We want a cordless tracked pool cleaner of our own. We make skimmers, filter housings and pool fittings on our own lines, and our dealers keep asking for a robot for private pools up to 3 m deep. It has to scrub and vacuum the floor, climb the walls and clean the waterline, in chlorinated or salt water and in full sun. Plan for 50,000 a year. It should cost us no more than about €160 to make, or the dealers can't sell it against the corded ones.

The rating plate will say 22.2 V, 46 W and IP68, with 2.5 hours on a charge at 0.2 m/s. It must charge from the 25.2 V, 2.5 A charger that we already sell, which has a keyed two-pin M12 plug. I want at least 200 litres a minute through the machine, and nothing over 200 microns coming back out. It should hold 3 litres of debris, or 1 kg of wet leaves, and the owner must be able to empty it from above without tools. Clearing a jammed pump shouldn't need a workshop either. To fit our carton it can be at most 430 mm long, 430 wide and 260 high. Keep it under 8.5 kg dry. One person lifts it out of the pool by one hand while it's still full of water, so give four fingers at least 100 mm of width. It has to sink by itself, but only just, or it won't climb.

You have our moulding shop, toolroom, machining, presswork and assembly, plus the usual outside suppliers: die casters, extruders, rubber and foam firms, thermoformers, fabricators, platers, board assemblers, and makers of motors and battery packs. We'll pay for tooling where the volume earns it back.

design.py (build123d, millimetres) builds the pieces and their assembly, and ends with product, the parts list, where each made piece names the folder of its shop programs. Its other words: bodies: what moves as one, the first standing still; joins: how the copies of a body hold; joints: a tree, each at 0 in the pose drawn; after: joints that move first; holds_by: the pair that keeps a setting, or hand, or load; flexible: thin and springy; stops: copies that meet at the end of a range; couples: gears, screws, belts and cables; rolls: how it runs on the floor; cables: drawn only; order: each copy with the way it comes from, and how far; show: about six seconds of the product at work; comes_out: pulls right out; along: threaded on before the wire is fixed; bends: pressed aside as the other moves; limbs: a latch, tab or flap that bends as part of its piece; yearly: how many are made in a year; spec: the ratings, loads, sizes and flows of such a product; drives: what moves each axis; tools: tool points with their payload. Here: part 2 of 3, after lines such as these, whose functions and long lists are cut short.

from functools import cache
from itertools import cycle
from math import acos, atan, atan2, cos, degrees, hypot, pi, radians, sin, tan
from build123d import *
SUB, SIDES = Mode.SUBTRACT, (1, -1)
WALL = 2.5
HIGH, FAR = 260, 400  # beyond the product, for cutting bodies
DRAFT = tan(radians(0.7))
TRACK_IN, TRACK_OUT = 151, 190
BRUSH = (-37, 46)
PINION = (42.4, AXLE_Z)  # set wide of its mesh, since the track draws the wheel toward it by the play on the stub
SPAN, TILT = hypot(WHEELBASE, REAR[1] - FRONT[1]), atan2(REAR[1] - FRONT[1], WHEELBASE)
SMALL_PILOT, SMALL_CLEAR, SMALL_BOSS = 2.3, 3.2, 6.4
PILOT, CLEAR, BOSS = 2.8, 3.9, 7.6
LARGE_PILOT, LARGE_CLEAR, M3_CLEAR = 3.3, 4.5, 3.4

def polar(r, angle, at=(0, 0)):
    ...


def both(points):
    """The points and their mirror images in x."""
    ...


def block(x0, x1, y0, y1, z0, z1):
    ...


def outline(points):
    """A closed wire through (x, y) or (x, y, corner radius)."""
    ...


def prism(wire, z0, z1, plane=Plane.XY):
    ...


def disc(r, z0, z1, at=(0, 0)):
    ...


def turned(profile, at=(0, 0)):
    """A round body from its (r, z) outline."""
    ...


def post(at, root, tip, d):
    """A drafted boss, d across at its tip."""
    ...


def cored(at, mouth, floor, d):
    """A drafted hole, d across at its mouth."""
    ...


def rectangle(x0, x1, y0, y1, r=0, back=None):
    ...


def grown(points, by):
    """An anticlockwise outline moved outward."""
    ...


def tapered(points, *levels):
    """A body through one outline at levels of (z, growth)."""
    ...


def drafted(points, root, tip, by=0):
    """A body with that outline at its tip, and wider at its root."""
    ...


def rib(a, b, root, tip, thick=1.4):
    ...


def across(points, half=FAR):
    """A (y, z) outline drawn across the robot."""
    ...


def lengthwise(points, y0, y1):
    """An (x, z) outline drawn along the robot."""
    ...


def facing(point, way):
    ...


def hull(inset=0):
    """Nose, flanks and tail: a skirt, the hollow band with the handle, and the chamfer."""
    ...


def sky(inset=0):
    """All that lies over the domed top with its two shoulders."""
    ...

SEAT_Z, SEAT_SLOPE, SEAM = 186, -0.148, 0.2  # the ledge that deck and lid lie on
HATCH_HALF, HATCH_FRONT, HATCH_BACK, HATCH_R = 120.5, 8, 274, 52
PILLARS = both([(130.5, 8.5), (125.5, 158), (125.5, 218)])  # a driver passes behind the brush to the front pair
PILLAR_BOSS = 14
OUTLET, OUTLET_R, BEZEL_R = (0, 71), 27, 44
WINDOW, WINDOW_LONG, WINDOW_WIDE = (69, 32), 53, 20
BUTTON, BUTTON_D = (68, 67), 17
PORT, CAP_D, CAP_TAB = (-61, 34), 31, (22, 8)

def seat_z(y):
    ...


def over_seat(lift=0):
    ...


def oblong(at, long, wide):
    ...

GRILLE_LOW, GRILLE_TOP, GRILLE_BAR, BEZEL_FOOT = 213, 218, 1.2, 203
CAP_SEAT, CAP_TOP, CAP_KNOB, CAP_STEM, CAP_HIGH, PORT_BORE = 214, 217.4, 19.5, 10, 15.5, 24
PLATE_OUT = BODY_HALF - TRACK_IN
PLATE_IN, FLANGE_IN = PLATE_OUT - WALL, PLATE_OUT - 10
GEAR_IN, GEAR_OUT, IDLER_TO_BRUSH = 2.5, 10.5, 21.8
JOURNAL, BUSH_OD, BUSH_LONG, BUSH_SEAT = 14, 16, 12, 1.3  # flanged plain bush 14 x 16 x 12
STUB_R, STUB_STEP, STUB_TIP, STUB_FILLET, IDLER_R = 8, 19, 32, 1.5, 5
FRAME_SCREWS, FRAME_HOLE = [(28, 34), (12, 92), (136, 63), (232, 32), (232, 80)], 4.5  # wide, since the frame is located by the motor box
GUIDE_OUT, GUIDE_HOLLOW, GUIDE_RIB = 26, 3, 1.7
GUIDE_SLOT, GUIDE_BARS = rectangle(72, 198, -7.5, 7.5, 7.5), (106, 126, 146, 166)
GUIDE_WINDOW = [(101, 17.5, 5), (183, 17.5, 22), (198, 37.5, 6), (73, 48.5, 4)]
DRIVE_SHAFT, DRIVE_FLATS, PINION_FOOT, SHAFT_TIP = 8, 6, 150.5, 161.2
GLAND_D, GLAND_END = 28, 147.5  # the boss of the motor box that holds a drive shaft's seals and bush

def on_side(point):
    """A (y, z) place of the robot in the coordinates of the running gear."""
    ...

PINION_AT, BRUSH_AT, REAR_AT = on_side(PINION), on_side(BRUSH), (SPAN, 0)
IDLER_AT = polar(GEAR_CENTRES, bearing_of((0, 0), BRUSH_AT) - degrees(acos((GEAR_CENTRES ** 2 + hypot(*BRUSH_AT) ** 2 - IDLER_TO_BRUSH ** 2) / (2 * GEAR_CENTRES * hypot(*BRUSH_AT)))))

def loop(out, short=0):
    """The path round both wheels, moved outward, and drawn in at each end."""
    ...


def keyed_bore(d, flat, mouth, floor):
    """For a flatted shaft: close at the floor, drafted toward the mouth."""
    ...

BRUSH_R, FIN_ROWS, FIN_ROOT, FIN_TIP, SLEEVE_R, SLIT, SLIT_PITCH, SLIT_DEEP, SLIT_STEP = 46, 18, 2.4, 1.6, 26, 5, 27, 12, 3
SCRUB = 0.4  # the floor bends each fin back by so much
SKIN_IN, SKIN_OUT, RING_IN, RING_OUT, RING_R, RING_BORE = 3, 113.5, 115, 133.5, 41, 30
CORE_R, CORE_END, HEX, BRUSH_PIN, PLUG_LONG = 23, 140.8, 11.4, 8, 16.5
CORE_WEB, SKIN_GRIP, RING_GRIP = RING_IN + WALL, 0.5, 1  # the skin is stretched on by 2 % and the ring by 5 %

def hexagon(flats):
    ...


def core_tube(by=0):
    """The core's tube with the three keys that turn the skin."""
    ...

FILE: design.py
def make_brush_core():
    with BuildPart() as core:
        add(core_tube())
        add(turned([(0, SKIN_OUT), (RING_BORE + 3, SKIN_OUT), (RING_BORE + 3, RING_IN), (RING_BORE + 0.5, RING_IN), (RING_BORE + 0.3, RING_OUT + 1, 0.8), (RING_BORE - 2, RING_OUT + 1),
                    (RING_BORE - 2.2, CORE_WEB - 1), (9.5, CORE_WEB - 1), (9.2, CORE_END), (0, CORE_END)]))
        add(turned([(0, SKIN_IN), (CORE_R - 2, SKIN_IN), (CORE_R - 3.1, SKIN_OUT + 0.5), (0, SKIN_OUT + 0.5)]), mode=SUB)
        add(post((0, 0), SKIN_OUT + 1, CORE_WEB - 15, BOSS))
        add([drafted(hexagon(HEX + 0.15), CORE_END + 1, CORE_WEB), cored((0, 0), CORE_WEB, CORE_WEB - 15, PILOT)], mode=SUB)
        add(turned([(2.3, CORE_WEB), (2.4, CORE_WEB - 0.3), (5.2, CORE_WEB - 0.3), (5.3, CORE_WEB)]), mode=SUB)  # clears the gear's gate
    return core.part


def make_brush_skin():
    with BuildPart() as brush:
        add(turned([(0, SKIN_IN), (SLEEVE_R - 0.5, SKIN_IN), (SLEEVE_R + 0.5, SKIN_OUT), (0, SKIN_OUT)]))
        root, tip = SLEEVE_R - 1.5, BRUSH_R + SCRUB
        fin = prism(outline([(root, -FIN_ROOT / 2), (tip, -FIN_TIP / 2), (tip, FIN_TIP / 2), (root, FIN_ROOT / 2)]), SKIN_IN, SKIN_OUT)
        slit = lengthwise([(tip - SLIT_DEEP, 0.2 - SLIT / 2), (tip + 1, -0.2 - SLIT / 2), (tip + 1, 0.2 + SLIT / 2), (tip - SLIT_DEEP, SLIT / 2 - 0.2)], -FIN_ROOT, FIN_ROOT)
        for row in range(FIN_ROWS):
            slits = [SKIN_IN + (row * SLIT_STEP) % SLIT_PITCH + k * SLIT_PITCH for k in range(5)]
            add(Rot(0, 0, 360 * row / FIN_ROWS) * (fin - [Pos(0, 0, z) * slit for z in slits if SKIN_IN + SLIT < z < SKIN_OUT - SLIT]))
        add(core_tube(-SKIN_GRIP), mode=SUB)
    return brush.part


def make_foam_ring():
    with BuildPart() as ring:
        with BuildSketch():
            Circle(RING_R)
            Circle(RING_BORE - RING_GRIP, mode=SUB)
        extrude(amount=RING_OUT - RING_IN)
    return ring.part


def make_brush_plug():
    face, r = SKIN_IN - 1.1, BRUSH_PIN / 2 + 0.12
    with BuildPart() as plug:
        add(turned([(r + 0.5, face), (SLEEVE_R - 1, face), (SLEEVE_R - 1, SKIN_IN), (CORE_R - 1.96, SKIN_IN), (CORE_R - 2.04, SKIN_IN + 8), (CORE_R - 2.6, SKIN_IN + 9), (CORE_R - 4, SKIN_IN + 9),
                    (CORE_R - 4.2, face + 2.2), (r + 2.5, face + 2.2), (r + 2.3, PLUG_LONG + 2.2), (0, PLUG_LONG + 2.2), (0, PLUG_LONG), (r, PLUG_LONG), (r + 0.12, face + 0.5)]))
        with PolarLocations(15.5, 3, 60):  # the core floods and drains through these
            Hole(2.5, 2 * PLUG_LONG)
    return plug.part


SUPPORT_Z, SUPPORT_SCREWS, SUPPORT_HALF = 107, both([(12, BRUSH[0])]), 10


def make_brush_support():
    top = SUPPORT_Z - BRUSH[1]
    with BuildPart() as support:
        add(rib((0, -20), (0, 20), top, -10, 2.2) & across([(-SUPPORT_HALF, top), (-8, -8, 7.5), (8, -8, 7.5), (SUPPORT_HALF, top)]))
        with BuildSketch(Plane.XY.offset(top)):
            RectangleRounded(34, 24, 5)
            with Locations(*[(x, 0) for x, _ in SUPPORT_SCREWS]):
                Circle(CLEAR / 2, mode=SUB)
        extrude(amount=WALL)
        Cylinder(BRUSH_PIN / 2 - 0.035, 10, rotation=(0, 90, 0), mode=SUB)
    return support.part


STUB_RIBS = {(0, 0): ((-70, 63), (-105, 63), (-138, 30), (-167, 63), (165, 63), (110, 22), (5, 26.4), (-30, 85)),
             REAR_AT: ((-75, 43), (-105, 43), (-160, 62), (180, 100), (160, 62), (100, 43), (65, 43), (20, 43), (-25, 43))}  # angle and reach
RIB_IN, CLOCK_AT = FLANGE_IN + 0.5, on_side(FRAME_SCREWS[2])  # two ribs hold the chassis' middle boss between them


def guide_ring(points):
    high = GUIDE_OUT + 1
    return drafted(points, PLATE_OUT - 0.5, high, GUIDE_RIB / 2) - drafted(points, high + 0.5, PLATE_OUT - 1, -GUIDE_RIB / 2 - 0.35)


@cache
def make_right_frame():
    sweep = 45 ** 2 / (2 * GUIDE_HOLLOW)
    with BuildPart() as frame:
        add(Solid.make_loft([Pos(0, 0, FLANGE_IN) * loop(-1.73), Pos(0, 0, PLATE_OUT) * loop(-1.6)], True))
        add(Solid.make_loft([Pos(0, 0, FLANGE_IN) * loop(-4.1), Pos(0, 0, PLATE_IN) * loop(-4.25)], True), mode=SUB)
        with BuildPart(mode=Mode.PRIVATE) as guide:  # the ribbed track guide between the wheels
            add(guide_ring(GUIDE_WINDOW))
            for u in GUIDE_BARS:
                add(rib((u, 7.5), (u, 48.3 - (u - 73) * 11 / 125), PLATE_OUT - 0.5, GUIDE_OUT + 1, GUIDE_RIB))
            mirror(about=Plane.XZ)
            add(guide_ring(GUIDE_SLOT))
            with Locations((SPAN / 2, 0, GUIDE_OUT - GUIDE_HOLLOW + sweep)):
                Cylinder(sweep, SPAN, rotation=(0, 90, 0), mode=SUB)
        add(guide.part)
        for at in ((0, 0), REAR_AT):  # stub axles with two lugs for the bushing
            add([post(at, PLATE_IN, STUB_STEP, 2 * STUB_R), post(at, STUB_STEP - 1, STUB_TIP, 8.6)])
            add(turned([(0, PLATE_OUT), (STUB_R + STUB_FILLET, PLATE_OUT), (STUB_R, PLATE_OUT + STUB_FILLET), (0, PLATE_OUT + STUB_FILLET)], at))
            add([block(at[0] + s * 12.6, at[0] + s * 15.6, -1.5, 1.5, PLATE_IN, PLATE_OUT + 2.8) for s in SIDES])
            add(post(at, PLATE_IN + 0.5, FLANGE_IN, 2 * STUB_R))
            add([rib(polar(6, a, at), polar(reach, a, at), PLATE_IN + 0.5, RIB_IN, 1.7) for a, reach in STUB_RIBS[at]])
            add([post(at, FLANGE_IN - 1, STUB_STEP - WALL, 2 * (STUB_R - 3)), cored(at, STUB_TIP, STUB_STEP - WALL, LARGE_PILOT)], mode=SUB)
        add([post(IDLER_AT, PLATE_IN, GEAR_IN - 0.3, 13.5), post(IDLER_AT, 0, GEAR_OUT + 0.3, 2 * IDLER_R)])
        add([post(IDLER_AT, RIB_IN - 1, -0.3, 8.4), cored(IDLER_AT, GEAR_OUT + 0.3, -0.3, LARGE_PILOT)], mode=SUB)
        add([post(BRUSH_AT, PLATE_IN, BUSH_SEAT, 21), post(BRUSH_AT, PLATE_OUT, BUSH_SEAT + 1 - BUSH_LONG, 20.6), post(PINION_AT, PLATE_OUT, FLANGE_IN + 1.3, GLAND_D + 5)])
        add([rib((CLOCK_AT[0] - 6, y), (CLOCK_AT[0] + 6, y), PLATE_IN + 0.5, PLATE_IN - 4, 1.7) for y in (CLOCK_AT[1] + s * (BOSS / 2 + 1.2) for s in SIDES)])
        r = GLAND_D / 2 + 0.06  # it slides onto the motor box's boss, which sets the pinion's mesh
        add(turned([(0, PLATE_OUT), (r, PLATE_OUT), (r + 0.08, FLANGE_IN + 2.1), (r + 0.8, FLANGE_IN + 1.3), (0, FLANGE_IN + 1.3)], PINION_AT), mode=SUB)
        add(turned([(9, PLATE_OUT), (r + 2.3, PLATE_OUT), (r + 2.2, PLATE_OUT + 2), (9.1, PLATE_OUT + 2)], PINION_AT))  # keeps the shaft's bush in
        add([disc(BUSH_OD / 2 - 0.04, -HIGH, HIGH, BRUSH_AT), *(disc(FRAME_HOLE / 2, -HIGH, 0, on_side(p)) for p in FRAME_SCREWS)], mode=SUB)
    return frame.part


def make_left_frame():
    with BuildPart() as frame:
        add(mirror(make_right_frame(), Plane.XZ, mode=Mode.PRIVATE))
    return frame.part


# ---------------------------------------------------------------- chassis and filter
TUB_HALF, TUB_BOTTOM, TUB_RIM, TUB_FRONT, TUB_BACK, TUB_R = 139, 12, 100, -57.5, 286.5, 48
TUB_WALL, HOOD_R, PILLAR_OUT = 3, BRUSH_R + 2.5, 136
TUB_FLOOR = TUB_BOTTOM + TUB_WALL
BRIM, BRIM_GAP, BRIM_FRONT, BRIM_WINGS = 2.2, 0.35, -58.7, (-55.6, 226)
INLET = rectangle(-65, 65, 168, 194, 6)
THROAT_TOP, BASKET_BOTTOM = 30, 19
DRAIN_Y, DRAIN_SLOTS = 215.5, [(x, y) for x in range(-55, 56, 22) for y in (231, 246)]
FLAP_SCREWS, FLAP_WIDE, FLAP_LONG, FLAP_THICK, FLAP_EDGE, FLAP_R = (-55, 0, 55), 146, 47, 1.5, 4.8, 5
SKIRT_SCREWS, SKIRT_THICK = both([(86, 162), (86, 196)]), 3
FLOOR_SCREWS = [(x, DRAIN_Y) for x in FLAP_SCREWS] + SKIRT_SCREWS
BOX_FEET, BOX_BOTTOM = both([(72, 30), (72, 112)]), 18
FRAME_SEAT = TRACK_IN + PLATE_IN
SLOT_HALF = GLAND_D / 2 + 0.45  # the motor box's bosses lie in two slots of the walls, and fill them
BRIM_SEAL, BRIM_SEAL_THICK, BRIM_SEAL_IN = [(105, -60.9), (123, -59.1), (140.3, -58.7), (140.3, -54.5), (147.9, -54.5), (147.9, 207), (140.3, 207), (140.3, 246), (145, 246), (143, 258),
                                            (138.3, 266.8), (128.3, 276), (110.2, 284), (85, 289.5), (50, 292.8)], 3, 2.2


def tub_body(inset, top=TUB_RIM):
    plan = rectangle(-TUB_HALF, TUB_HALF, TUB_FRONT, TUB_BACK, 4, TUB_R)
    walls = tapered(plan, (0, -inset - TUB_RIM * 0.01), (top, (top - TUB_RIM) * 0.01 - inset))
    r = HOOD_R + inset
    foot, roof = BRUSH[0] + r, BRUSH[1] + r
    side_view = [(foot + 0.5, TUB_BOTTOM + inset, 4 - inset), (TUB_BACK + 3 - inset, TUB_BOTTOM + inset, 32 - inset), (TUB_BACK + 3 - inset, HIGH), (-FAR, HIGH), (-FAR, roof), (foot - 0.7, roof, r - 0.7)]
    return walls & across(side_view)


def pillar_top(at):
    return seat_z(at[1]) - PILLAR_BOSS


def pillar(at, inset, root):
    """A hollow post whose screw goes up into the shell."""
    x, y = at
    half, r = (6, 5.9) if y < BOX[0][1] else (9, 3)  # the front ones are round toward the motor box; all run into the walls
    s = 1 if x > 0 else -1
    plan = [(x - s * 6, y - half, r), (s * PILLAR_OUT, y - half, 3), (s * PILLAR_OUT, y + half, 3), (x - s * 6, y + half, r)]
    return drafted(plan[::s], root, pillar_top(at) - inset * 1.25, -inset)


def shaft_slot():
    y, low = PINION[0], PINION[1] - SLOT_HALF
    return across([(y - SLOT_HALF, low, SLOT_HALF - 0.1), (y + SLOT_HALF, low, SLOT_HALF - 0.1), (y + SLOT_HALF + 0.4, TUB_RIM + 1), (y - SLOT_HALF - 0.4, TUB_RIM + 1)])


def frame_axes():
    return [facing((0, *p), (s, 0, 0)) for s in SIDES for p in FRAME_SCREWS]


def frame_pilot():
    return cored((0, 0), FRAME_SEAT, TUB_HALF - 5, PILOT)


def brim():
    """It carries the foam that closes the gap to the shell and the frames, so that the pump draws through the basket."""
    half, level = TRACK_IN + FLANGE_IN - BRIM_GAP, Pos(0, 0, TUB_RIM)
    ends = hull(WALL + BRIM_GAP) & Face(level * outline(rectangle(-half, half, -FAR, FAR)))
    plans = rectangle(-half, half, BRIM_FRONT, 0), rectangle(BRIM_GAP - FRAME_SEAT, FRAME_SEAT - BRIM_GAP, *BRIM_WINGS)
    return [Solid.extrude(face, (0, 0, -BRIM)) for face in (ends.faces()[0], *(Face(level * outline(plan)) for plan in plans))]


def make_chassis():
    with BuildPart() as tub:
        add(tub_body(0))
        add(brim())
        add(tub_body(TUB_WALL, TUB_RIM + 5), mode=SUB)
        within = tub_body(1, HIGH)
        add([pillar(p, 0, TUB_BOTTOM) & within for p in PILLARS])
        add([pillar(p, 2, TUB_BOTTOM - 1) for p in PILLARS] + [disc(CLEAR / 2, 100, HIGH, p) for p in PILLARS] + [shaft_slot()], mode=SUB)
        add([axis * post((0, 0), TUB_HALF - 2, FRAME_SEAT, BOSS + 0.4) for axis in frame_axes()])
        add([axis * frame_pilot() for axis in frame_axes()], mode=SUB)
        add(drafted(INLET, TUB_FLOOR - 1, THROAT_TOP, 2))
        add(drafted(INLET, TUB_BOTTOM - 1, THROAT_TOP + 1), mode=SUB)
        add([rib((-112, y), (112, y), TUB_FLOOR - 1, BASKET_BOTTOM, 1.6) for y in (154, 206)] + [rib((x, 206), (x, 256), TUB_FLOOR - 1, BASKET_BOTTOM, 1.6) for x in (-80, 80)])
        add([rib((x, 17), (x, 154), TUB_FLOOR - 1, BOX_BOTTOM - 0.5, 1.6) for x in (-104, -36, 36, 104)])
        add([post(p, TUB_FLOOR - 1, BOX_BOTTOM, 13) for p in BOX_FEET] + [post(p, BRUSH[1] + HOOD_R + 1, SUPPORT_Z, BOSS) for p in SUPPORT_SCREWS])
        add([post(p, TUB_FLOOR - 1, BASKET_BOTTOM, SMALL_BOSS) for p in FLOOR_SCREWS])
        add([post(p, TUB_BOTTOM - 1, BOX_BOTTOM - WALL, 8) for p in BOX_FEET] + [disc(LARGE_CLEAR / 2, 0, 30, p) for p in BOX_FEET], mode=SUB)
        add([cored(p, TUB_BOTTOM, BASKET_BOTTOM, SMALL_PILOT) for p in FLOOR_SCREWS] + [cored(p, SUPPORT_Z, SUPPORT_Z - 14, PILOT) for p in SUPPORT_SCREWS], mode=SUB)
        with BuildSketch():
            with Locations(*DRAIN_SLOTS):
                RectangleRounded(18, 11, 2)
        extrude(amount=20, mode=SUB)
        add(block(-2.1, 2.1, BRUSH[0] - SUPPORT_HALF - 0.5, BRUSH[0] + SUPPORT_HALF + 0.5, 80, 110), mode=SUB)
    return tub.part


def brim_seal_outlines():
    outer = [*BRIM_SEAL, (0, 294.4), *((-x, y) for x, y in BRIM_SEAL[::-1]), (0, -61.7)]
    return outer, grown(rectangle(-TUB_HALF, TUB_HALF, TUB_FRONT + 2, TUB_BACK - 3, 4, TUB_R), -BRIM_SEAL_IN)


def make_brim_seal():
    """Closed-cell foam on the brim, wider than the room between shell and frames, which squeeze its edge."""
    outer, inner = brim_seal_outlines()
    with BuildPart() as seal:
        with BuildSketch():
            add(Face(outline(outer), [outline(inner)]))
        extrude(amount=BRIM_SEAL_THICK)
    return seal.part


def make_flap():
    with BuildPart() as flap:
        with BuildSketch():
            with Locations((0, FLAP_LONG / 2 - FLAP_EDGE)):
                RectangleRounded(FLAP_WIDE, FLAP_LONG, FLAP_R)
            with Locations(*[(x, 0) for x in FLAP_SCREWS]):
                Circle(SMALL_CLEAR / 2, mode=SUB)
        extrude(amount=FLAP_THICK)
    return flap.part


def make_flap_bar():
    with BuildPart() as bar:
        with BuildSketch():
            SlotOverall(FLAP_WIDE - 16, 2 * FLAP_EDGE - 0.5)
            with Locations(*[(x, 0) for x in FLAP_SCREWS]):
                Circle(SMALL_CLEAR / 2, mode=SUB)
        extrude(amount=2)
    return bar.part


def make_skirt():
    outer, low = rectangle(-96, 96, 150, 207, 0, 10), 3
    with BuildPart() as skirt:
        add(drafted(outer, TUB_BOTTOM, low))
        add(drafted(rectangle(-96, 96, 140, 207, 0, 10), low - 1, TUB_BOTTOM - SKIRT_THICK, -1.7), mode=SUB)
        with BuildSketch():
            with Locations((0, 169)):
                RectangleRounded(152, 60, 6)
            with Locations(*SKIRT_SCREWS):
                Circle(SMALL_CLEAR / 2)
        extrude(amount=20, mode=SUB)
    return skirt.part


BASKET = rectangle(-HATCH_HALF + 4, HATCH_HALF - 4, 148, HATCH_BACK - 4, 10, HATCH_R - 4)
BASKET_WALL, BASKET_TAPER, BASKET_LIFT, BASKET_LIP = 2, 0.017, 0.5, 2
NECK_TOP, NECK_SCREW_Y, MESH_THICK, MESH_R = 44, 158, 0.3, 2
PANES = {"front": (-102, 102, 4, 150), "back": (-64, 64, 3, 133), "side": (162, 218, 1, 120)}  # from, to, columns, top
PANE_LOW, PANE_BAR, MESH_LAP = 27, 5, 4
BARB_Y, BARB_HALF, BARB_LOW, BARB_TOP, BARB_TIP = 183, 9, 128, 139, 115.8  # each stands 1.6 into a slot of the wall, where a thumb presses it back
BAIL_Y, BAIL_LIFT, BAIL_OVER = 205, 4.7, 170.7
BAIL_PIN, BAIL_PIN_LONG, BAIL_GRIP = 4, 12, 0.03
BAIL_IN, BAIL_LEG, BAIL_REACH, BAIL_BAR, BAIL_THICK = 118.6, 8, 70, 10, 4
BAIL_Z, EAR_X, EAR_THICK, EAR_HALF = seat_z(BAIL_Y) + BAIL_LIFT, 116.9, 2.4, 7


def basket_body(inset, low=BASKET_BOTTOM):
    return tapered(BASKET, (low, (low - 156) * BASKET_TAPER - inset), (200, 44 * BASKET_TAPER - inset))


def basket_windows(name):
    """The windows of one wall as outlines of (place along the wall, z)."""
    start, end, columns, top = PANES[name]
    wide, high = (end - start + PANE_BAR) / columns, (top - PANE_LOW + PANE_BAR) / 2
    return [rectangle(start + i * wide, start + (i + 1) * wide - PANE_BAR, PANE_LOW + j * high, PANE_LOW + (j + 1) * high - PANE_BAR, 3) for i in range(columns) for j in (0, 1)]


def window_plugs():
    """What cuts the windows, by the way out of each wall."""
    flanks = {way: [prism(outline(w), *span, Plane.YZ) for w in basket_windows("side")] for way, span in (("+X", (108, 160)), ("-X", (-160, -108)))}
    return {"-Y": [lengthwise(w, 110, 153) for w in basket_windows("front")], "+Y": [lengthwise(w, 260, 320) for w in basket_windows("back")], **flanks}


def barb_slot(s):
    return block(s * 112, s * 160, BARB_Y - BARB_HALF - 0.5, BARB_Y + BARB_HALF + 0.5, BARB_LOW - 0.5, BARB_TOP + 0.3)


def bail_bore(s):
    return facing((0, BAIL_Y, BAIL_Z), (s, 0, 0)) * disc(BAIL_PIN / 2 + 0.15, EAR_X - 3, 160)


def make_basket():
    floor = BASKET_BOTTOM + BASKET_WALL
    with BuildPart() as basket:
        add(basket_body(0) - over_seat(BASKET_LIFT))
        add((basket_body(-BASKET_LIP + 0.3) & over_seat(BASKET_LIFT - 2.5)) - over_seat(BASKET_LIFT))
        add([basket_body(BASKET_WALL, floor), *(plug for plugs in window_plugs().values() for plug in plugs)], mode=SUB)
        add(drafted(INLET, floor - 1, NECK_TOP, 4.3))
        for x in FLAP_SCREWS:
            add([post((x, NECK_SCREW_Y), floor - 1, NECK_TOP, SMALL_BOSS), rib((x, NECK_SCREW_Y), (x, 164), floor - 1, NECK_TOP)])
        bore = tapered(INLET, (BASKET_BOTTOM - 1, 4.4), (floor + 0.5, 2.45), (NECK_TOP + 1, 2.2))  # with a lead-in for the throat
        add([bore, *(cored((x, NECK_SCREW_Y), NECK_TOP, floor, SMALL_PILOT) for x in FLAP_SCREWS)], mode=SUB)
        ear = across(rectangle(BAIL_Y - EAR_HALF, BAIL_Y + EAR_HALF, 100, BAIL_Z + EAR_HALF - 0.5, 0, EAR_HALF - 0.5)) & over_seat(BASKET_LIFT - 1)
        for s in SIDES:
            add(rib((s * EAR_X, BAIL_Y - 20), (s * EAR_X, BAIL_Y + 20), BAIL_Z - 8, BAIL_Z + 8, EAR_THICK - 0.2) & ear)
            add([barb_slot(s), bail_bore(s)], mode=SUB)
        add([place * mesh(name) for name, place in mesh_places()], mode=SUB)
    return basket.part


def make_bail():
    """The basket's handle. It folds forward round the cover, and lies on the shell on two feet."""
    out, half = BAIL_IN + BAIL_LEG, BAIL_THICK / 2
    with BuildPart() as bail:
        with BuildSketch():
            add(Face(outline(rectangle(-out, out, -BAIL_REACH, 0, 14, 0))))
            add(Face(outline(rectangle(-BAIL_IN, BAIL_IN, BAIL_BAR - BAIL_REACH, 1, 8, 0))), mode=SUB)
        extrude(amount=half, both=True)
        add(rib((-40, BAIL_BAR - BAIL_REACH - 1.5), (40, BAIL_BAR - BAIL_REACH - 1.5), 0, 12, 2.4))  # to pick it up by, and a broad face for the fingers
        for s in SIDES:
            add(facing((0, 0, 0), (s, 0, 0)) * disc(4.2, BAIL_IN, out + 1))
            add(post((s * (out - 2.5), 20 - BAIL_REACH), 0, -BAIL_LIFT * cos(atan(SEAT_SLOPE)), 3))
        Cylinder((BAIL_PIN - BAIL_GRIP) / 2, FAR, rotation=(0, 90, 0), mode=SUB)
    return bail.part


def mesh_size(name):
    start, end, _, top = PANES[name]
    return end - start + 2 * MESH_LAP, top - PANE_LOW + 2 * MESH_LAP


@cache
def mesh(name):
    """Woven polyester of 180 microns, which the basket is moulded over; drawn as a plain sheet"""
    with BuildPart() as cloth:
        with BuildSketch():
            RectangleRounded(*mesh_size(name), MESH_R)
        extrude(amount=MESH_THICK)
    return cloth.part


def make_front_mesh():
    return mesh("front")


def make_back_mesh():
    return mesh("back")


def make_side_mesh():
    return mesh("side")


def mesh_place(name, s=1):
    start, end, _, top = PANES[name]
    z = (top + PANE_LOW) / 2
    inset = BASKET_WALL - MESH_THICK * hypot(1, BASKET_TAPER) + (156 - z) * BASKET_TAPER
    point, inward = {"front": ((0, BASKET[0][1] + inset), (0, 1)), "back": ((0, BASKET[2][1] - inset), (0, -1)), "side": ((s * (BASKET[1][0] - inset), (start + end) / 2), (-s, 0))}[name]
    return Plane((*point, z), (inward[1], -inward[0], 0), (*inward, BASKET_TAPER)).location


def mesh_places():
    return [("front", mesh_place("front")), ("back", mesh_place("back")), *(("side", mesh_place("side", s)) for s in SIDES)]


PAN_HIGH, GRIP_HIGH = 13, 13
HOLD_X, HOLD_GAP = 85, 1  # two fins beside the inlet end close under the lid, which so keeps the flow from lifting the basket off the throat
PAN_VENTS, PAN_VENT = both([(60, 168)]), 5  # at the pan's highest edge, and wide enough to pass a bubble under 6 mm of head


def pan(inset):
    """The raised middle of the basket's cover."""
    return tapered(rectangle(-108, 108, 157, 258, 10, 42), (140, 7 - inset), (200, -14 - inset)) - over_seat(BASKET_LIFT + PAN_HIGH + 2 - inset)


def barb_notch(s):
    return lengthwise([(s * x, z) for x, z in ((113.9, BARB_TOP), (120, BARB_TOP), (120, 170), (113.6, 170))], BARB_Y - BARB_HALF - 1, BARB_Y + BARB_HALF + 1)


def make_basket_cover():
    plug = grown(BASKET, -BASKET_WALL - 0.1)
    with BuildPart() as cover:
        add(prism(outline(grown(BASKET, 1)), 100, HIGH) & over_seat(BASKET_LIFT))
        add(over_seat(BASKET_LIFT + 2), mode=SUB)
        add(pan(0) & over_seat(BASKET_LIFT + 1))
        add([pan(2.1), *(disc(PAN_VENT / 2, 160, 190, p) for p in PAN_VENTS)], mode=SUB)
        rim = tapered(plug, (130, -0.5), (170, 0)) - tapered(plug, (129, -1.9), (171, -2.4))
        add((rim & over_seat(BASKET_LIFT - 4)) - over_seat(BASKET_LIFT + 1))
        add(rib((-35, 200), (35, 200), seat_z(200) + PAN_HIGH + 1.3, seat_z(200) + PAN_HIGH + GRIP_HIGH + 2, 2.2))
        fins = Compound([rib((s * HOLD_X, INLET[0][1]), (s * HOLD_X, INLET[2][1]), 170, 205, 1.6) for s in SIDES])
        add((fins & over_seat(BASKET_LIFT + PAN_HIGH + 1)) - sky(WALL + HOLD_GAP))
        for s in SIDES:  # two barbs catch in the basket's slots
            barb = [(s * x, z) for x, z in ((111.7, 165), (112.3, BARB_LOW), (113.8, BARB_LOW), (BARB_TIP, BARB_LOW + 4), (BARB_TIP, 165))]
            add((lengthwise(barb, 0, FAR) & rib((s * 110, BARB_Y), (s * 120, BARB_Y), 165, BARB_LOW, 2 * BARB_HALF - 0.6)) - over_seat(BASKET_LIFT + 1))
            add([barb_notch(s), block(s * (EAR_X - EAR_THICK / 2 - 0.5), s * FAR, BAIL_Y - EAR_HALF - 0.5, BAIL_Y + EAR_HALF + 0.5, 0, HIGH)], mode=SUB)
    return cover.part

# ---------------------------------------------------------------- sealed box and pump
BOX = rectangle(-118, 118, 14.5, 129, 14)
BOX_WALL, BOX_SPLIT, BOX_FLANGE, COVER_TOP, COVER_PLATE = 3.5, 112, 11.5, 135, 3.5
BOX_FLOOR = BOX_BOTTOM + BOX_WALL
BOX_SCREWS = [(x, y) for x in (-104, -54, 0, 54, 104) for y in (7.2, 136.3)] + both([(125.3, 72)])
CORD, GROOVE_AT, GROOVE_WIDE, GROOVE_DEEP = 3, 0.6, 3.8, 2.3  # groove for a 3 mm cord, squeezed by 23 %
MOTOR_FACE, MOTOR_D, MOTOR_LONG, MOTOR_PILOT, MOTOR_NOSE, MOTOR_PCD = 108, 36, 78, 20, 9, 28
DRIVE_SEAL, SEAL_WIDE, SEAL_GRIP, SEAL_FLOOR = 22, 7, 0.2, 118  # two shaft seals 8 x 22 x 7 to DIN 3760 in a bore of 22 H8, with grease between them
SHAFT_BUSH, SHAFT_BUSH_FLOOR, SHAFT_BUSH_LONG, SHAFT_BUSH_FLANGE, REAM_STOCK = 23, 133, 13, 1.5, 0.5
DRIVE_BORES = [(MOTOR_PILOT, 110), (DRIVE_SEAL, SEAL_FLOOR), (SHAFT_BUSH, SHAFT_BUSH_FLOOR)]  # for the gearbox's nose, the seals and the bush, reamed in one setting
BRACKET_THICK, BRACKET_SPAN, BRACKET_LOW, BRACKET_TOP = 2, (23, 94), 54, 94
BRACKET_Z, BRACKET_FOOT, FOOT_FROM, FOOT_RELIEF = 62, 19, 72, 4  # the foot passes over the pack as the shaft is fed into its seals
PEDESTAL_TOP = BRACKET_Z - 11
BRACKET_SCREWS = both([(97, 85)])  # each bracket is a torque arm on one screw in a wide hole, so that the bore alone centres the motor
BALLAST, BALLAST_AT, BALLAST_Z, BALLAST_HOLE = (84, 30, 12), (0, 38), 29, 4.2  # flat bar in the dry; with it the robot weighs about 0.1 kg under water
BALLAST_SCREWS = both([(22, BALLAST_AT[1])])
CELL_D, CELL_LONG, CELL_PITCH, PACK_Y = 18.2, 65, 18.6, 89  # 18650 cells
PACK_HALF, PACK_HIGH, PACK_LONG, PAD_THICK = 57.5, 38, 69, 2
CLAMP_TOP, CLAMP_FOOT = BOX_FLOOR + PACK_HIGH + 1.4 + WALL, 32.2
CLAMP_SCREWS = both([(67, 76), (67, 96)])
MAIN_BOARD, MAIN_SIZE, MAIN_R, MAIN_Z, BOARD_THICK = (0, 92), (124, 60), 3, 71.5, 1.6
MAIN_HOLES = both([(52, -25), (52, 25)])
DOME_R, DOME_TOP, PUMP_D, PUMP_LONG, PUMP_PCD, PUMP_PILOT = 35, 162, 42, 80, 30, 14
PUMP_FACE, PUMP_SHAFT, PUMP_FLAT, PUMP_SEAL = DOME_TOP, 6, 5, 16  # two shaft seals 6 x 16 x 7 to DIN 3760 in a bore of 16 H8, with grease between them
PUMP_GLAND, PUMP_GLAND_BORE, PUMP_GLAND_LONG, PUMP_SEAL_FLOOR = 20, 13, 17, 2.5  # tube 20 x 3.5
PLATE_R, PLATE_THICK, PLATE_BORE, PLATE_SCREWS = 35, 1.5, PUMP_GLAND + 0.06, [polar(31, 60 * k) for k in range(6)]
PLATE_SEAL, PLATE_CORD, PLATE_GROOVE = 48, 2, (2.7, 1.5)  # an O-ring, squeezed by 25 %
DUCT_FOOT, DUCT_SCREWS = 180, [polar(44, a) for a in (30, 150, 270)]
HUB_LOW, HUB_HIGH, BLADES, TIP_GAP = 185, 201.5, 4, 1.2
BLADE_LOW, BLADE_SWEEP, PUMP_RPM = 190.5, -62, 2550  # a left-hand pitch of 64 mm: turning anticlockwise it lifts about 230 l/min and takes 0.103 N m
TOWER = [(34, 17.7, 6), (105, 17.7, 6), (105, 50, 8), (88, 85, 8), (54, 85, 8), (34, 42, 8)]
WEB_D, WEB_THICK, STEM_D, BUTTON_STROKE, BUTTON_LIFT = 9, 0.7, 3.6, 1.5, 1  # 3 m of water press on the web with 1.1 N, a fifth of the switch's force
TOWER_TOP, MAT_THICK, MAT_SQUEEZED, WINDOW_PLATE, WINDOW_TOP, BUTTON_TOP = 198, 2, 1.6, 3, 216.8, 218
BUTTON_FLANGE = 210.8
MAT_SHEET, BEAD = 0.8, 1.8  # only the two beads are squeezed: 270 mm2, about 40 N for each screw
WINDOW_SCREWS = [(39.3, 23), (99.7, 23), (99.7, 46), (42.5, 46.5), (BUTTON[0] - 12, BUTTON[1]), (BUTTON[0] + 12, BUTTON[1])]
PANEL_Z, PANEL_HOLES, SWITCH_HIGH = 184.4, [(56, 52), (84, 55)], 9.5
PANEL = [(42, 25, 2), (98, 25, 2), (98, 49, 2), (84, 77, 2), (58, 77, 2), (42, 42, 2)]
PORT_FLOOR, SOCKET_D = 197, 12
VALVE = (-77, 100)  # lets gas from a failing cell out of the box; the leak test draws its air here


def box_body(inset, top=BOX_SPLIT):
    return tapered(BOX, (BOX_BOTTOM + inset, (BOX_BOTTOM + inset - BOX_SPLIT) * DRAFT - inset), (top, (top - BOX_SPLIT) * DRAFT - inset))


def motor_axis(s):
    return facing((0, *PINION), (s, 0, 0))


def drill_cone(d, to):
    return (d - to) / 2 * tan(radians(31))


def seal_bores(s):
    """Three reamed steps, the outer two with the drill's cone at their floors."""
    (nose, start), *steps = DRIVE_BORES
    profile, last = [(0, start), (nose / 2, start)], nose
    for d, floor in steps:
        profile += [(last / 2, floor - drill_cone(d - REAM_STOCK, last)), ((d - REAM_STOCK) / 2, floor), (d / 2, floor)]
        last = d
    return motor_axis(s) * turned([*profile, (last / 2, GLAND_END - 0.6), (last / 2 + 0.6, GLAND_END), (0, GLAND_END)])


def gland(s):
    """The boss round a drive shaft, with the walls and the roof that brace it and fill the slot in the chassis."""
    half, roof, end = GLAND_D / 2, TUB_RIM - PINION[1], TRACK_IN + FLANGE_IN + 0.8
    web = drafted([(-half, 0), (half, 0), (half + 0.4, roof - 0.2), (-half - 0.4, roof - 0.2)], 116, end)
    pocket = drafted(rectangle(1.5 - half, half - 1.5, -1, roof - BRIM - 0.2, 1), end + 1, 116, -0.2)
    eaves = drafted(rectangle(-half - 0.4, half + 0.4, roof - BRIM, roof - 0.3), end - 1, FRAME_SEAT - BRIM_GAP)
    boss = turned([(0, 116), (half + (GLAND_END - 116) * DRAFT, 116), (half, GLAND_END - 0.6), (half - 0.6, GLAND_END), (0, GLAND_END)])
    right = Plane((0, *PINION), (0, 1, 0), (1, 0, 0)) * (web - pocket).fuse(eaves, boss)
    return right if s > 0 else right.mirror(Plane.YZ)


def make_box():
    with BuildPart() as box:
        add(box_body(0))
        add(tapered(BOX, (BOX_SPLIT - 4.8, -1), (BOX_SPLIT - 4, BOX_FLANGE - 0.1), (BOX_SPLIT, BOX_FLANGE)))
        add([gland(s) for s in SIDES])
        add([post(p, BOX_SPLIT - 2, BOX_SPLIT - 13, BOSS) for p in BOX_SCREWS])
        groove = drafted(BOX, BOX_SPLIT + 1, BOX_SPLIT - GROOVE_DEEP, GROOVE_AT + GROOVE_WIDE / 2) - drafted(BOX, BOX_SPLIT - GROOVE_DEEP - 1, BOX_SPLIT + 2, GROOVE_AT - GROOVE_WIDE / 2)
        add([box_body(BOX_WALL, BOX_SPLIT + 1), groove, *map(seal_bores, SIDES), *(cored(p, BOX_SPLIT, BOX_SPLIT - 11, PILOT) for p in BOX_SCREWS)], mode=SUB)
        add([post(p, BOX_FLOOR - 1, BOX_BOTTOM + 14, BOSS + 1) for p in BOX_FEET] + [post(p, BOX_FLOOR - 1, CLAMP_FOOT, BOSS) for p in CLAMP_SCREWS])
        add([post(p, BOX_FLOOR - 1, BALLAST_Z, BOSS) for p in BALLAST_SCREWS])
        for p in BRACKET_SCREWS:  # hollow from below
            add([post(p, BOX_FLOOR - 1, PEDESTAL_TOP, 12), post(p, PEDESTAL_TOP - 1, BRACKET_Z, BOSS)])
            add(post(p, BOX_BOTTOM, PEDESTAL_TOP - BOX_WALL - 0.5, 6), mode=SUB)
        for places, mouth, floor in ((BOX_FEET, BOX_BOTTOM, BOX_BOTTOM + 11.5), (BRACKET_SCREWS, BRACKET_Z, PEDESTAL_TOP - 1), (CLAMP_SCREWS, CLAMP_FOOT, BOX_FLOOR - 0.5),
                                     (BALLAST_SCREWS, BALLAST_Z, BOX_FLOOR - 0.5)):
            add([cored(p, mouth, floor, PILOT) for p in places], mode=SUB)
        front = PACK_Y - PACK_LONG / 2 - 1.3
        add([rib((-PACK_HALF - 1.4, front), (PACK_HALF + 1.4, front), BOX_FLOOR - 1, BALLAST_Z, 1.8)] + [rib((x, 16.5), (x, front), BOX_FLOOR - 1, BALLAST_Z, 1.8) for x in (-36, 36)])
        add([rib((s * (PACK_HALF + 1.4), y), (s * (PACK_HALF + 1.4), y + 9), BOX_FLOOR - 1, BOX_FLOOR + 9, 1.8) for s in SIDES for y in (front, PACK_Y + PACK_LONG / 2 - 7)])
        add([rib((x, BOX[2][1] - 2.6), (x, PACK_Y + PACK_LONG / 2 + 0.35), BOX_FLOOR - 1, BOX_FLOOR + 9, 1.8) for x in (-40, 40)])
        for y, inward in ((BOX[0][1] + 2.6, 1), (BOX[2][1] - 2.6, -1)):  # ribs against the water's pressure
            add([rib((x, y), (x, y + inward * 4.6), BOX_FLOOR - 1, BOX_SPLIT - 8, 1) for x in ((-84, -15, 15, 84) if inward > 0 else (-84, 84))])
    return box.part


def make_ballast():
    with BuildPart() as bar:
        Box(*BALLAST, align=(Align.CENTER, Align.CENTER, Align.MIN))
        with Locations(*[(x, 0) for x, _ in BALLAST_SCREWS]):
            Hole(BALLAST_HOLE / 2)
    return bar.part


def make_shaft_bush():
    """A water-lubricated bearing close behind the pinion, which also keeps grit from the seals. Six ribs join its two sleeves."""
    bore, r, rim, foot, land = DRIVE_SHAFT / 2 + 0.06, SHAFT_BUSH / 2 + 0.04, SHAFT_BUSH / 2 + SHAFT_BUSH_FLANGE, -SHAFT_BUSH_LONG, 7.5
    with BuildPart() as bush:
        add(turned([(bore + 0.12, foot), (bore + 2, foot), (bore + 2.2, -0.5), (r - 2.1, -0.5), (r - 1.9, foot), (r - 0.6, foot), (r - 0.3, -land - 1), (r, -land), (r, 0), (rim, 0),
                    (rim, SHAFT_BUSH_FLANGE), (bore, SHAFT_BUSH_FLANGE)]))
        with PolarLocations(0, 6):
            add(rib((bore + 1.2, 0), (r - 1.2, 0), 0, foot + 1, 1.2))
    return bush.part


def cover_body(inset, low=BOX_SPLIT):
    """The cover's tray with the pump's dome and the towers for panel and charging port."""
    tray = tapered(BOX, (low, (BOX_SPLIT - low) * DRAFT - inset), (COVER_TOP - inset, (BOX_SPLIT - COVER_TOP + inset) * DRAFT - inset))
    return tray.fuse(post(OUTLET, COVER_TOP - 5, DOME_TOP - inset, 2 * (DOME_R - inset)), drafted(TOWER, COVER_TOP - 5, TOWER_TOP - inset, -inset),
                     post(PORT, COVER_TOP - 5, PORT_FLOOR - inset, CAP_D - 0.6 - 2 * inset))


def at_outlet(points):
    return [(x + OUTLET[0], y + OUTLET[1]) for x, y in points]


def light_opening():
    return oblong(WINDOW, WINDOW_LONG - 6, WINDOW_WIDE - 6)


def make_box_cover():
    with BuildPart() as cover:
        add(cover_body(0))
        add(drafted(BOX, BOX_SPLIT, BOX_SPLIT + COVER_PLATE, BOX_FLANGE - 0.05))
        add(post(PORT, PORT_FLOOR - 1, CAP_SEAT, CAP_D - 1.04))
        for p in at_outlet(DUCT_SCREWS):
            add([post(p, COVER_TOP - 1, DUCT_FOOT - 11, 10.4), post(p, DUCT_FOOT - 12, DUCT_FOOT, SMALL_BOSS + 0.6)])
        add([cover_body(BOX_WALL, BOX_SPLIT - 1), post(PORT, CAP_SEAT + 1, PORT_FLOOR, PORT_BORE - 0.3), *(post(p, COVER_TOP - 5, DUCT_FOOT - 13.5, 5.4) for p in at_outlet(DUCT_SCREWS))], mode=SUB)
        add([post(p, DOME_TOP - 1, DOME_TOP - 11, SMALL_BOSS) for p in at_outlet(PLATE_SCREWS)])
        add([post(p, TOWER_TOP - 1, TOWER_TOP - 11, SMALL_BOSS + 0.4) for p in WINDOW_SCREWS] + [post(p, TOWER_TOP - 1, PANEL_Z + BOARD_THICK, SMALL_BOSS) for p in PANEL_HOLES])
        add([rib((x, 86 if x > 0 else 52), (x, 127), COVER_TOP - 1, COVER_TOP - 11, 1.8) for x in (-92, -62, 62, 92)])
        r, (wide, deep) = (PLATE_SEAL + PLATE_CORD) / 2, PLATE_GROOVE
        add([disc(PUMP_D / 2 + 0.7, COVER_TOP, DOME_TOP, OUTLET), disc(r + wide / 2, DOME_TOP - deep, DOME_TOP, OUTLET) - disc(r - wide / 2, 0, HIGH, OUTLET)], mode=SUB)
        for places, mouth, floor in ((at_outlet(DUCT_SCREWS), DUCT_FOOT, DUCT_FOOT - 9), (at_outlet(PLATE_SCREWS), DOME_TOP, DOME_TOP - 9),
                                     (WINDOW_SCREWS, TOWER_TOP, TOWER_TOP - 9.2), (PANEL_HOLES, PANEL_Z + BOARD_THICK, TOWER_TOP - BOX_WALL + 0.3)):
            add([cored(p, mouth, floor, SMALL_PILOT) for p in places], mode=SUB)
        add([post(p, BOX_SPLIT + COVER_PLATE, BOX_SPLIT, CLEAR) for p in BOX_SCREWS], mode=SUB)
        add([prism(outline(light_opening()), 190, HIGH), disc(WEB_D / 2, 190, HIGH, BUTTON), disc(SOCKET_D / 2 + 0.1, 190, HIGH, PORT), disc(SOCKET_D / 2 + 0.1, BOX_SPLIT, HIGH, VALVE)],
            mode=SUB)
    return cover.part


def make_button_mat():
    """The window's gasket: a thin sheet with a bead round each opening, and a plunger on a small web that passes the button's push to the switch."""
    top = TOWER_TOP + MAT_THICK
    with BuildPart() as mat:
        with BuildSketch(Plane.XY.offset(TOWER_TOP)):
            add(Face(outline(grown(TOWER, -0.2))))
            add(Face(outline(light_opening())), mode=SUB)
            with Locations(*WINDOW_SCREWS):
                Circle(2.8, mode=SUB)
        extrude(amount=MAT_SHEET)
        with BuildSketch(Plane.XY.offset(TOWER_TOP)):
            add(Face(outline(grown(light_opening(), 0.4 + BEAD)), [outline(grown(light_opening(), 0.4))]))
            with Locations(BUTTON):
                Circle(WEB_D / 2 + BEAD)
        extrude(amount=MAT_THICK)
        add(post(BUTTON, TOWER_TOP, top - WEB_THICK, WEB_D - 0.2), mode=SUB)
        add(post(BUTTON, top, PANEL_Z + BOARD_THICK + SWITCH_HIGH + 0.2, 4.4))
    return mat.part


def make_button():
    """Water stands all round it, so that depth doesn't press it; its flange lies under the deck."""
    r, foot, roof = BUTTON_D / 2, TOWER_TOP + MAT_THICK, BUTTON_TOP - 2
    with BuildPart() as button:
        add(turned([(0, foot), (STEM_D / 2, foot, 0.4), (STEM_D / 2 + 0.2, roof), (r - 2, roof), (r - 1.8, BUTTON_FLANGE - 1.5), (r + 2, BUTTON_FLANGE - 1.5), (r + 2, BUTTON_FLANGE),
                    (r + 0.1, BUTTON_FLANGE), (r, BUTTON_TOP - 0.3, 1.5), (0, BUTTON_TOP)]))
    return button.part


def make_window():
    low, lens = TOWER_TOP + MAT_SQUEEZED, oblong(WINDOW, WINDOW_LONG, WINDOW_WIDE)
    lean = Pos(*WINDOW, WINDOW_TOP) * Rot(0, 5.5, 0)
    with BuildPart() as window:
        add(drafted(lens, low, 225, -0.15))
        add(lean * block(-50, 50, -50, 50, 0, 30), mode=SUB)
        fillet(window.faces().sort_by(Axis.Z)[-1].edges(), 2.5)
        with BuildSketch(Plane.XY.offset(low)):
            add(Face(outline(TOWER)))
        extrude(amount=WINDOW_PLATE)
        add([disc(2.7, TOWER_TOP, low, p) for p in WINDOW_SCREWS])
        add(drafted(lens, low - 1, 225, -2.9) - lean * block(-50, 50, -50, 50, -WALL, 30), mode=SUB)
        add([post(p, TOWER_TOP, low + WINDOW_PLATE, SMALL_CLEAR) for p in WINDOW_SCREWS], mode=SUB)
        stop = BUTTON_TOP - 2 - BUTTON_STROKE
        add(post(BUTTON, low + 1, stop, WEB_D - 0.4))  # guides and stops the button
        add([cored(BUTTON, stop, low, STEM_D + 1.1), disc(WEB_D / 2, TOWER_TOP, low + 1, BUTTON)], mode=SUB)
    return window.part


def make_duct():
    top = BEZEL_FOOT - 0.4
    with BuildPart() as duct:
        add(turned([(OUTLET_R, top), (OUTLET_R + 0.3, DUCT_FOOT, 8), (37, DUCT_FOOT), (37, DUCT_FOOT + WALL), (OUTLET_R + 2.7, DUCT_FOOT + WALL, 5.5), (OUTLET_R + 2.3, top)]))
        with BuildSketch(Plane.XY.offset(DUCT_FOOT)):
            with PolarLocations(hypot(*DUCT_SCREWS[0]), len(DUCT_SCREWS), 30):
                Circle(4.5)
                Rectangle(8, 9, align=(Align.MAX, Align.CENTER))
                Circle(SMALL_CLEAR / 2, mode=SUB)
        extrude(amount=WALL)
    return duct.part


def twisted(wire):
    return Solid.extrude_linear_with_rotation(Face(Pos(0, 0, BLADE_LOW) * wire), (0, 0, BLADE_LOW), (0, 0, HUB_HIGH - BLADE_LOW), BLADE_SWEEP)


def blade_sector(reach):
    """Seen along the shaft each blade fills this, which leaves its edges blunt."""
    return prism(outline([(0, 0), polar(reach, BLADE_SWEEP), polar(reach * 1.2, BLADE_SWEEP / 2), (reach, 0)]), BLADE_LOW - 1, HUB_HIGH + 1)


def make_impeller():
    tip, hub, heel, toe = OUTLET_R - TIP_GAP, 6.8, 1.5, 2.8
    end = (tip ** 2 - toe ** 2) ** 0.5
    blade = Wire([Edge.make_line((4.5, -heel), (end, -toe)), Edge.make_three_point_arc((end, -toe), (tip, 0), (end, toe)), Edge.make_line((end, toe), (4.5, heel)), Edge.make_line((4.5, heel), (4.5, -heel))])
    with BuildPart() as impeller:
        add(turned([(0, HUB_LOW), (hub - 0.5, HUB_LOW), (hub + 0.15, BLADE_LOW), (hub, HUB_HIGH), (0, HUB_HIGH)]))
        with PolarLocations(0, BLADES):
            add(twisted(blade) & blade_sector(OUTLET_R))
        add(keyed_bore(PUMP_SHAFT, PUMP_FLAT, HUB_LOW, HUB_HIGH), mode=SUB)
    return impeller.part


def make_pump_gland():
    """Welded into the pump's plate. The motor's pilot and the two seals lie in one reamed bore."""
    r, seat, floor = PUMP_GLAND / 2, PUMP_SEAL / 2, PUMP_SEAL_FLOOR
    with BuildPart() as tube:
        add(turned([(PUMP_PILOT / 2, 0), (r, 0), (r, PUMP_GLAND_LONG), (seat + 0.5, PUMP_GLAND_LONG), (seat, PUMP_GLAND_LONG - 0.5), (seat, floor), (seat - REAM_STOCK / 2, floor),
                    (PUMP_PILOT / 2, floor - drill_cone(PUMP_SEAL - REAM_STOCK, PUMP_PILOT))]))
    return tube.part


def make_pump_plate():
    """It shuts the dome: the motor hangs under it, and the water that the pump draws runs over it and takes the motor's heat."""
    with BuildPart() as plate:
        with BuildSketch():
            Circle(PLATE_R)
            Circle(PLATE_BORE / 2, mode=SUB)
            with PolarLocations(PUMP_PCD / 2, 4, 45):
                Circle(M3_CLEAR / 2, mode=SUB)
            with Locations(*PLATE_SCREWS):
                Circle(SMALL_CLEAR / 2, mode=SUB)
        extrude(amount=PLATE_THICK)
    return plate.part


MOTOR_HOLES = [polar(MOTOR_PCD / 2, 45 + 90 * k, PINION) for k in range(4)]


@cache
def make_right_bracket():
    t, x, z = BRACKET_THICK, MOTOR_FACE + BRACKET_THICK, BRACKET_Z
    with BuildPart() as bracket:
        add(lengthwise([(x - BRACKET_FOOT, z), (x, z, 2 * t), (x, BRACKET_TOP), (x - t, BRACKET_TOP), (x - t, z + t, t), (x - BRACKET_FOOT, z + t)], FOOT_FROM, BRACKET_SPAN[1]))
        with BuildSketch(Plane.YZ.offset(MOTOR_FACE)):
            front, relief = BRACKET_SPAN[0], FOOT_FROM - FOOT_RELIEF
            Polygon((front, BRACKET_LOW), (relief, BRACKET_LOW), (relief, z + 2 * t), (FOOT_FROM, z + 2 * t), (FOOT_FROM, BRACKET_TOP), (front, BRACKET_TOP), align=None)
        extrude(amount=t)
        with BuildSketch(Plane.YZ.offset(MOTOR_FACE)):
            with Locations(PINION):
                Circle(MOTOR_PILOT / 2 + 0.1)
            with Locations(*MOTOR_HOLES):
                Circle(M3_CLEAR / 2)
        extrude(amount=t, mode=SUB)
        with Locations(*[(*p, z) for p in BRACKET_SCREWS if p[0] > 0]):
            Hole(LARGE_CLEAR / 2)
    return bracket.part


def make_left_bracket():
    with BuildPart() as bracket:
        add(mirror(make_right_bracket(), Plane.YZ, mode=Mode.PRIVATE))
    return bracket.part


def on_main(points):
    return [(x + MAIN_BOARD[0], y + MAIN_BOARD[1]) for x, y in points]


CLAMP_LEG = (68, 104)


def make_battery_clamp():
    """A bridge that holds the pack down and carries the main board."""
    x, under = PACK_HALF + 0.5, CLAMP_TOP - WALL
    half = [(x + 0.5, CLAMP_FOOT), (73, CLAMP_FOOT), (73, CLAMP_FOOT + WALL), (x + 2.9, CLAMP_FOOT + WALL), (x + 2.4, CLAMP_TOP)]
    section = [*half, *((-a, b) for a, b in half[::-1]), (-x, under), (x, under)]
    with BuildPart() as clamp:
        add(lengthwise(section, 60, 130) & drafted(rectangle(-80, 80, *CLAMP_LEG), CLAMP_FOOT - 1, CLAMP_TOP + 1))
        add(prism(outline(rectangle(-x, x, 62.5, 121.5, 4)), under, CLAMP_TOP))
        add([post(p, CLAMP_TOP - 1, MAIN_Z, SMALL_BOSS) for p in on_main(MAIN_HOLES)])
        add([cored(p, MAIN_Z, under + 1.5, SMALL_PILOT) for p in on_main(MAIN_HOLES)] + [disc(CLEAR / 2, 0, 40, p) for p in CLAMP_SCREWS], mode=SUB)
    return clamp.part


PAD_SIZE, PAD_R = (108, 54), 4


def make_battery_pad():
    with BuildPart() as pad:
        with BuildSketch():
            RectangleRounded(*PAD_SIZE, PAD_R)
        extrude(amount=PAD_THICK)
    return pad.part


def make_main_board():
    with BuildPart() as board:
        with BuildSketch():
            RectangleRounded(*MAIN_SIZE, MAIN_R)
            with Locations(*MAIN_HOLES):
                Circle(SMALL_CLEAR / 2, mode=SUB)
        extrude(amount=BOARD_THICK)
    return board.part


def make_panel_board():
    with BuildPart() as board:
        with BuildSketch():
            add(Face(outline(PANEL)))
            with Locations(*PANEL_HOLES):
                Circle(SMALL_CLEAR / 2, mode=SUB)
        extrude(amount=BOARD_THICK)
    return board.part


@cache
def pan_screw(d, long, head, high, point):
    with BuildPart() as screw:
        add(turned([(0, -long), (d * (0.1 if point else 0.4), -long), (d / 2, d * (0.8 if point else 0.12) - long), (d / 2, 0), (head / 2, 0), (head / 2, high * 0.5), (head / 3, high, high / 2), (0, high)]))
        with BuildSketch(Plane.XY.offset(high)):
            Rectangle(d, d / 4.5)
            Rectangle(d / 4.5, d)
        extrude(amount=-high * 0.6, mode=SUB)
    return screw.part


def make_tapping_screw(d, long):
    return pan_screw(d, long, round(1.9 * d, 1), round(0.83 * d, 1), True)


def make_machine_screw(d, long):
    return pan_screw(d, long, *{3: (5.6, 2.4), 4: (8, 3.1)}[d], False)


def make_ring(bore, outside, high):
    with BuildPart() as ring:
        with BuildSketch():
            Circle(outside / 2)
            Circle(bore / 2, mode=SUB)
        extrude(amount=high)
    return ring.part


def make_nut(d, flats, high, collar=0):
    with BuildPart() as nut:
        with BuildSketch():
            RegularPolygon(flats / 2, 6, major_radius=False)
        extrude(amount=high)
        if collar:
            add(disc(flats / 2 - 0.2, high, high + collar))
        Hole(d / 2)
    return nut.part


def make_dowel(d, long):
    with BuildPart() as pin:
        Cylinder(d / 2, long, align=(Align.CENTER, Align.CENTER, Align.MIN))
        chamfer(pin.edges().filter_by(GeomType.CIRCLE), d / 10)
    return pin.part


def make_shaft_seal(shaft, outside):
    r, h, w = shaft / 2, (outside + SEAL_GRIP - shaft) / 2, SEAL_WIDE
    case = [(0.93, 0), (1, 0.1), (1, 0.9), (0.93, 1), (0.76, 1), (0.72, 0.95), (0.72, 0.28)]
    lip = [(0.3, 0.28), (0.25, 0.42), (0.3, 0.56), (0.3, 0.76), (0.36, 0.8), (0.36, 0.88), (0.3, 0.95), (0.23, 0.95), (0, 0.72), (0.205, 0.28), (0.22, 0)]
    with BuildPart() as seal:
        with BuildSketch(Plane.XZ):
            Polygon(*[(r + a * h, b * w) for a, b in case], *[(r + a * w, b * w) for a, b in lip], align=None)
            with Locations((r + 0.34 * w, 0.66 * w)):
                Circle(0.07 * w)
        revolve(axis=Axis.Z)
    return seal.part


def make_flanged_bush():
    r, foot = JOURNAL / 2, 1 - BUSH_LONG
    with BuildPart() as bush:
        add(turned([(r, foot), (BUSH_OD / 2 - 0.45, foot), (BUSH_OD / 2, foot + 0.8), (BUSH_OD / 2, 0), (11, 0), (11, 1), (r + 0.3, 1), (r, 0.7)]))
    return bush.part


def make_box_seal():
    line = outline(grown(BOX, GROOVE_AT))
    with BuildPart() as cord:
        with BuildSketch(Plane(line @ 0, z_dir=line % 0)):
            Circle(CORD / 2)
        sweep(path=line)
    return cord.part


def make_o_ring(bore, cord):
    with BuildPart() as ring:
        Torus((bore + cord) / 2, cord / 2)
    return ring.part


def face_holes(pcd):
    return [polar(pcd / 2, 45 + 90 * k) for k in range(4)]


def make_drive_motor():
    """Planetary gearbox with its output bearing in a nose, brushless motor and the cap over its Hall sensors."""
    r, nose = MOTOR_D / 2, MOTOR_PILOT / 2 - 0.015
    with BuildPart() as motor:
        add(turned([(0, -MOTOR_LONG), (r - 1, -MOTOR_LONG), (r - 0.3, 1 - MOTOR_LONG), (r - 0.3, 8 - MOTOR_LONG), (r - 0.1, 8 - MOTOR_LONG), (r - 0.1, -40), (r - 0.8, -40), (r - 0.8, -39), (r, -39),
                    (r, -0.5), (r - 0.5, 0), (nose, 0), (nose, MOTOR_NOSE - 0.6), (nose - 0.6, MOTOR_NOSE), (DRIVE_SHAFT / 2 + 0.02, MOTOR_NOSE), (DRIVE_SHAFT / 2 + 0.02, -16), (0, -16)]))
        add([disc(1.5, -7, 0, p) for p in face_holes(MOTOR_PCD)], mode=SUB)
    return motor.part


DRIVE_LONG = SHAFT_TIP - MOTOR_FACE


def make_drive_shaft():
    with BuildPart() as shaft:
        add(turned([(0, -15.9), (DRIVE_SHAFT / 2, -15.9), (DRIVE_SHAFT / 2, DRIVE_LONG - 1.5), (DRIVE_SHAFT / 2 - 0.6, DRIVE_LONG), (2, DRIVE_LONG), (2, DRIVE_LONG - 10), (0, DRIVE_LONG - 10)]))
        add([block(s * DRIVE_FLATS / 2, s * 9, -9, 9, PINION_FOOT - MOTOR_FACE, HIGH) for s in SIDES], mode=SUB)
    return shaft.part


def make_pump_motor():
    r, pilot = PUMP_D / 2, PUMP_PILOT / 2 - 0.015
    with BuildPart() as motor:
        add(turned([(0, -PUMP_LONG), (r - 1, -PUMP_LONG), (r, 1 - PUMP_LONG), (r, 8 - PUMP_LONG), (r - 0.4, 8 - PUMP_LONG), (r - 0.4, -7), (r, -7), (r, -0.5), (r - 0.5, 0), (pilot, 0),
                    (pilot, 1.7), (pilot - 0.3, 2), (PUMP_SHAFT / 2 + 0.02, 2), (PUMP_SHAFT / 2 + 0.02, -38), (0, -38)]))
        add([disc(1.5, -6, 0, p) for p in face_holes(PUMP_PCD)], mode=SUB)
    return motor.part


PUMP_SHOULDER, PUMP_THREAD = HUB_LOW - PUMP_FACE, HUB_HIGH - PUMP_FACE - 0.5


def make_pump_shaft():
    with BuildPart() as shaft:
        add(turned([(0, -37.9), (PUMP_SHAFT / 2, -37.9), (PUMP_SHAFT / 2, PUMP_THREAD - 1), (2.4, PUMP_THREAD), (2, PUMP_THREAD), (2, PUMP_THREAD + 7.5), (1.6, PUMP_THREAD + 8), (0, PUMP_THREAD + 8)]))
        add(block(PUMP_FLAT - PUMP_SHAFT / 2, 9, -9, 9, PUMP_SHOULDER, HIGH), mode=SUB)
    return shaft.part


def make_battery():
    """Twelve cells, 6S2P, between two holders, with the protection board along one end."""
    with BuildPart() as pack:
        with Locations((1.5, 0, PACK_HIGH / 2)):
            with Locations(*[((i - 2.5) * CELL_PITCH, 0, (j - 0.5) * CELL_PITCH) for i in range(6) for j in (0, 1)]):
                Cylinder(CELL_D / 2, CELL_LONG, rotation=(90, 0, 0))
        for s in SIDES:
            add(lengthwise(rectangle(-PACK_HALF, PACK_HALF, 0, PACK_HIGH, 3), *sorted((s * PACK_LONG / 2, s * (PACK_LONG / 2 - 9)))))
        add(block(-PACK_HALF, 2 - PACK_HALF, -CELL_LONG / 2, CELL_LONG / 2, 4, PACK_HIGH - 4))
    return pack.part


SOCKET_GAP = 1.15


def make_socket():
    """Keyed two-pin socket, potted; its flange has a recess for the O-ring."""
    r = SOCKET_D / 2
    with BuildPart() as socket:
        add(turned([(0, -11), (r, -11), (r, -3), (9.5, -3), (9.5, 0), (r + 2, 0), (r + 2, -SOCKET_GAP), (r, -SOCKET_GAP), (r, 11.5), (r - 0.5, 12), (4.6, 12), (4.6, 4), (0, 4)]))
        add([disc(0.5, 4, 10.5, p) for p in both([(2.5, 0)])] + [block(-0.9, 0.9, 3.6, 5, 4, 11.5)])
    return socket.part


def make_relief_valve():
    """A rubber umbrella under a slotted cap, which the water's pressure holds shut; its flange has a recess for the O-ring."""
    r = SOCKET_D / 2
    with BuildPart() as valve:
        add(turned([(0, -8), (r - 0.5, -8), (r, -7.5), (r, SOCKET_GAP), (r + 2, SOCKET_GAP), (r + 2, 0), (9.5, 0), (9.5, 5, 1), (0, 6)]))
    return valve.part


TACT_SWITCH_W = 6  # body, both ways
TACT_SWITCH_H = 9.5  # height of the button's top over the board
TACT_SWITCH_HB = 3.5  # height of the body over the board
TACT_SWITCH_BUTTON = 3.5  # button diameter
TACT_SWITCH_RIM = 9.5  # height of the button's round part; below H if a square head for a cap stands on it
TACT_SWITCH_SQ = 0.0  # side of the square head, 0 if none
TACT_SWITCH_PX = 8  # terminals apart along x, middle of hole or pad
TACT_SWITCH_PY = 4.5  # terminals apart along y
TACT_SWITCH_LEG = 0.7  # terminal width
TACT_SWITCH_PIN = 0  # terminal length below the board's top, 0 for surface mount
TACT_SWITCH_SPAN = 9  # width over the terminals
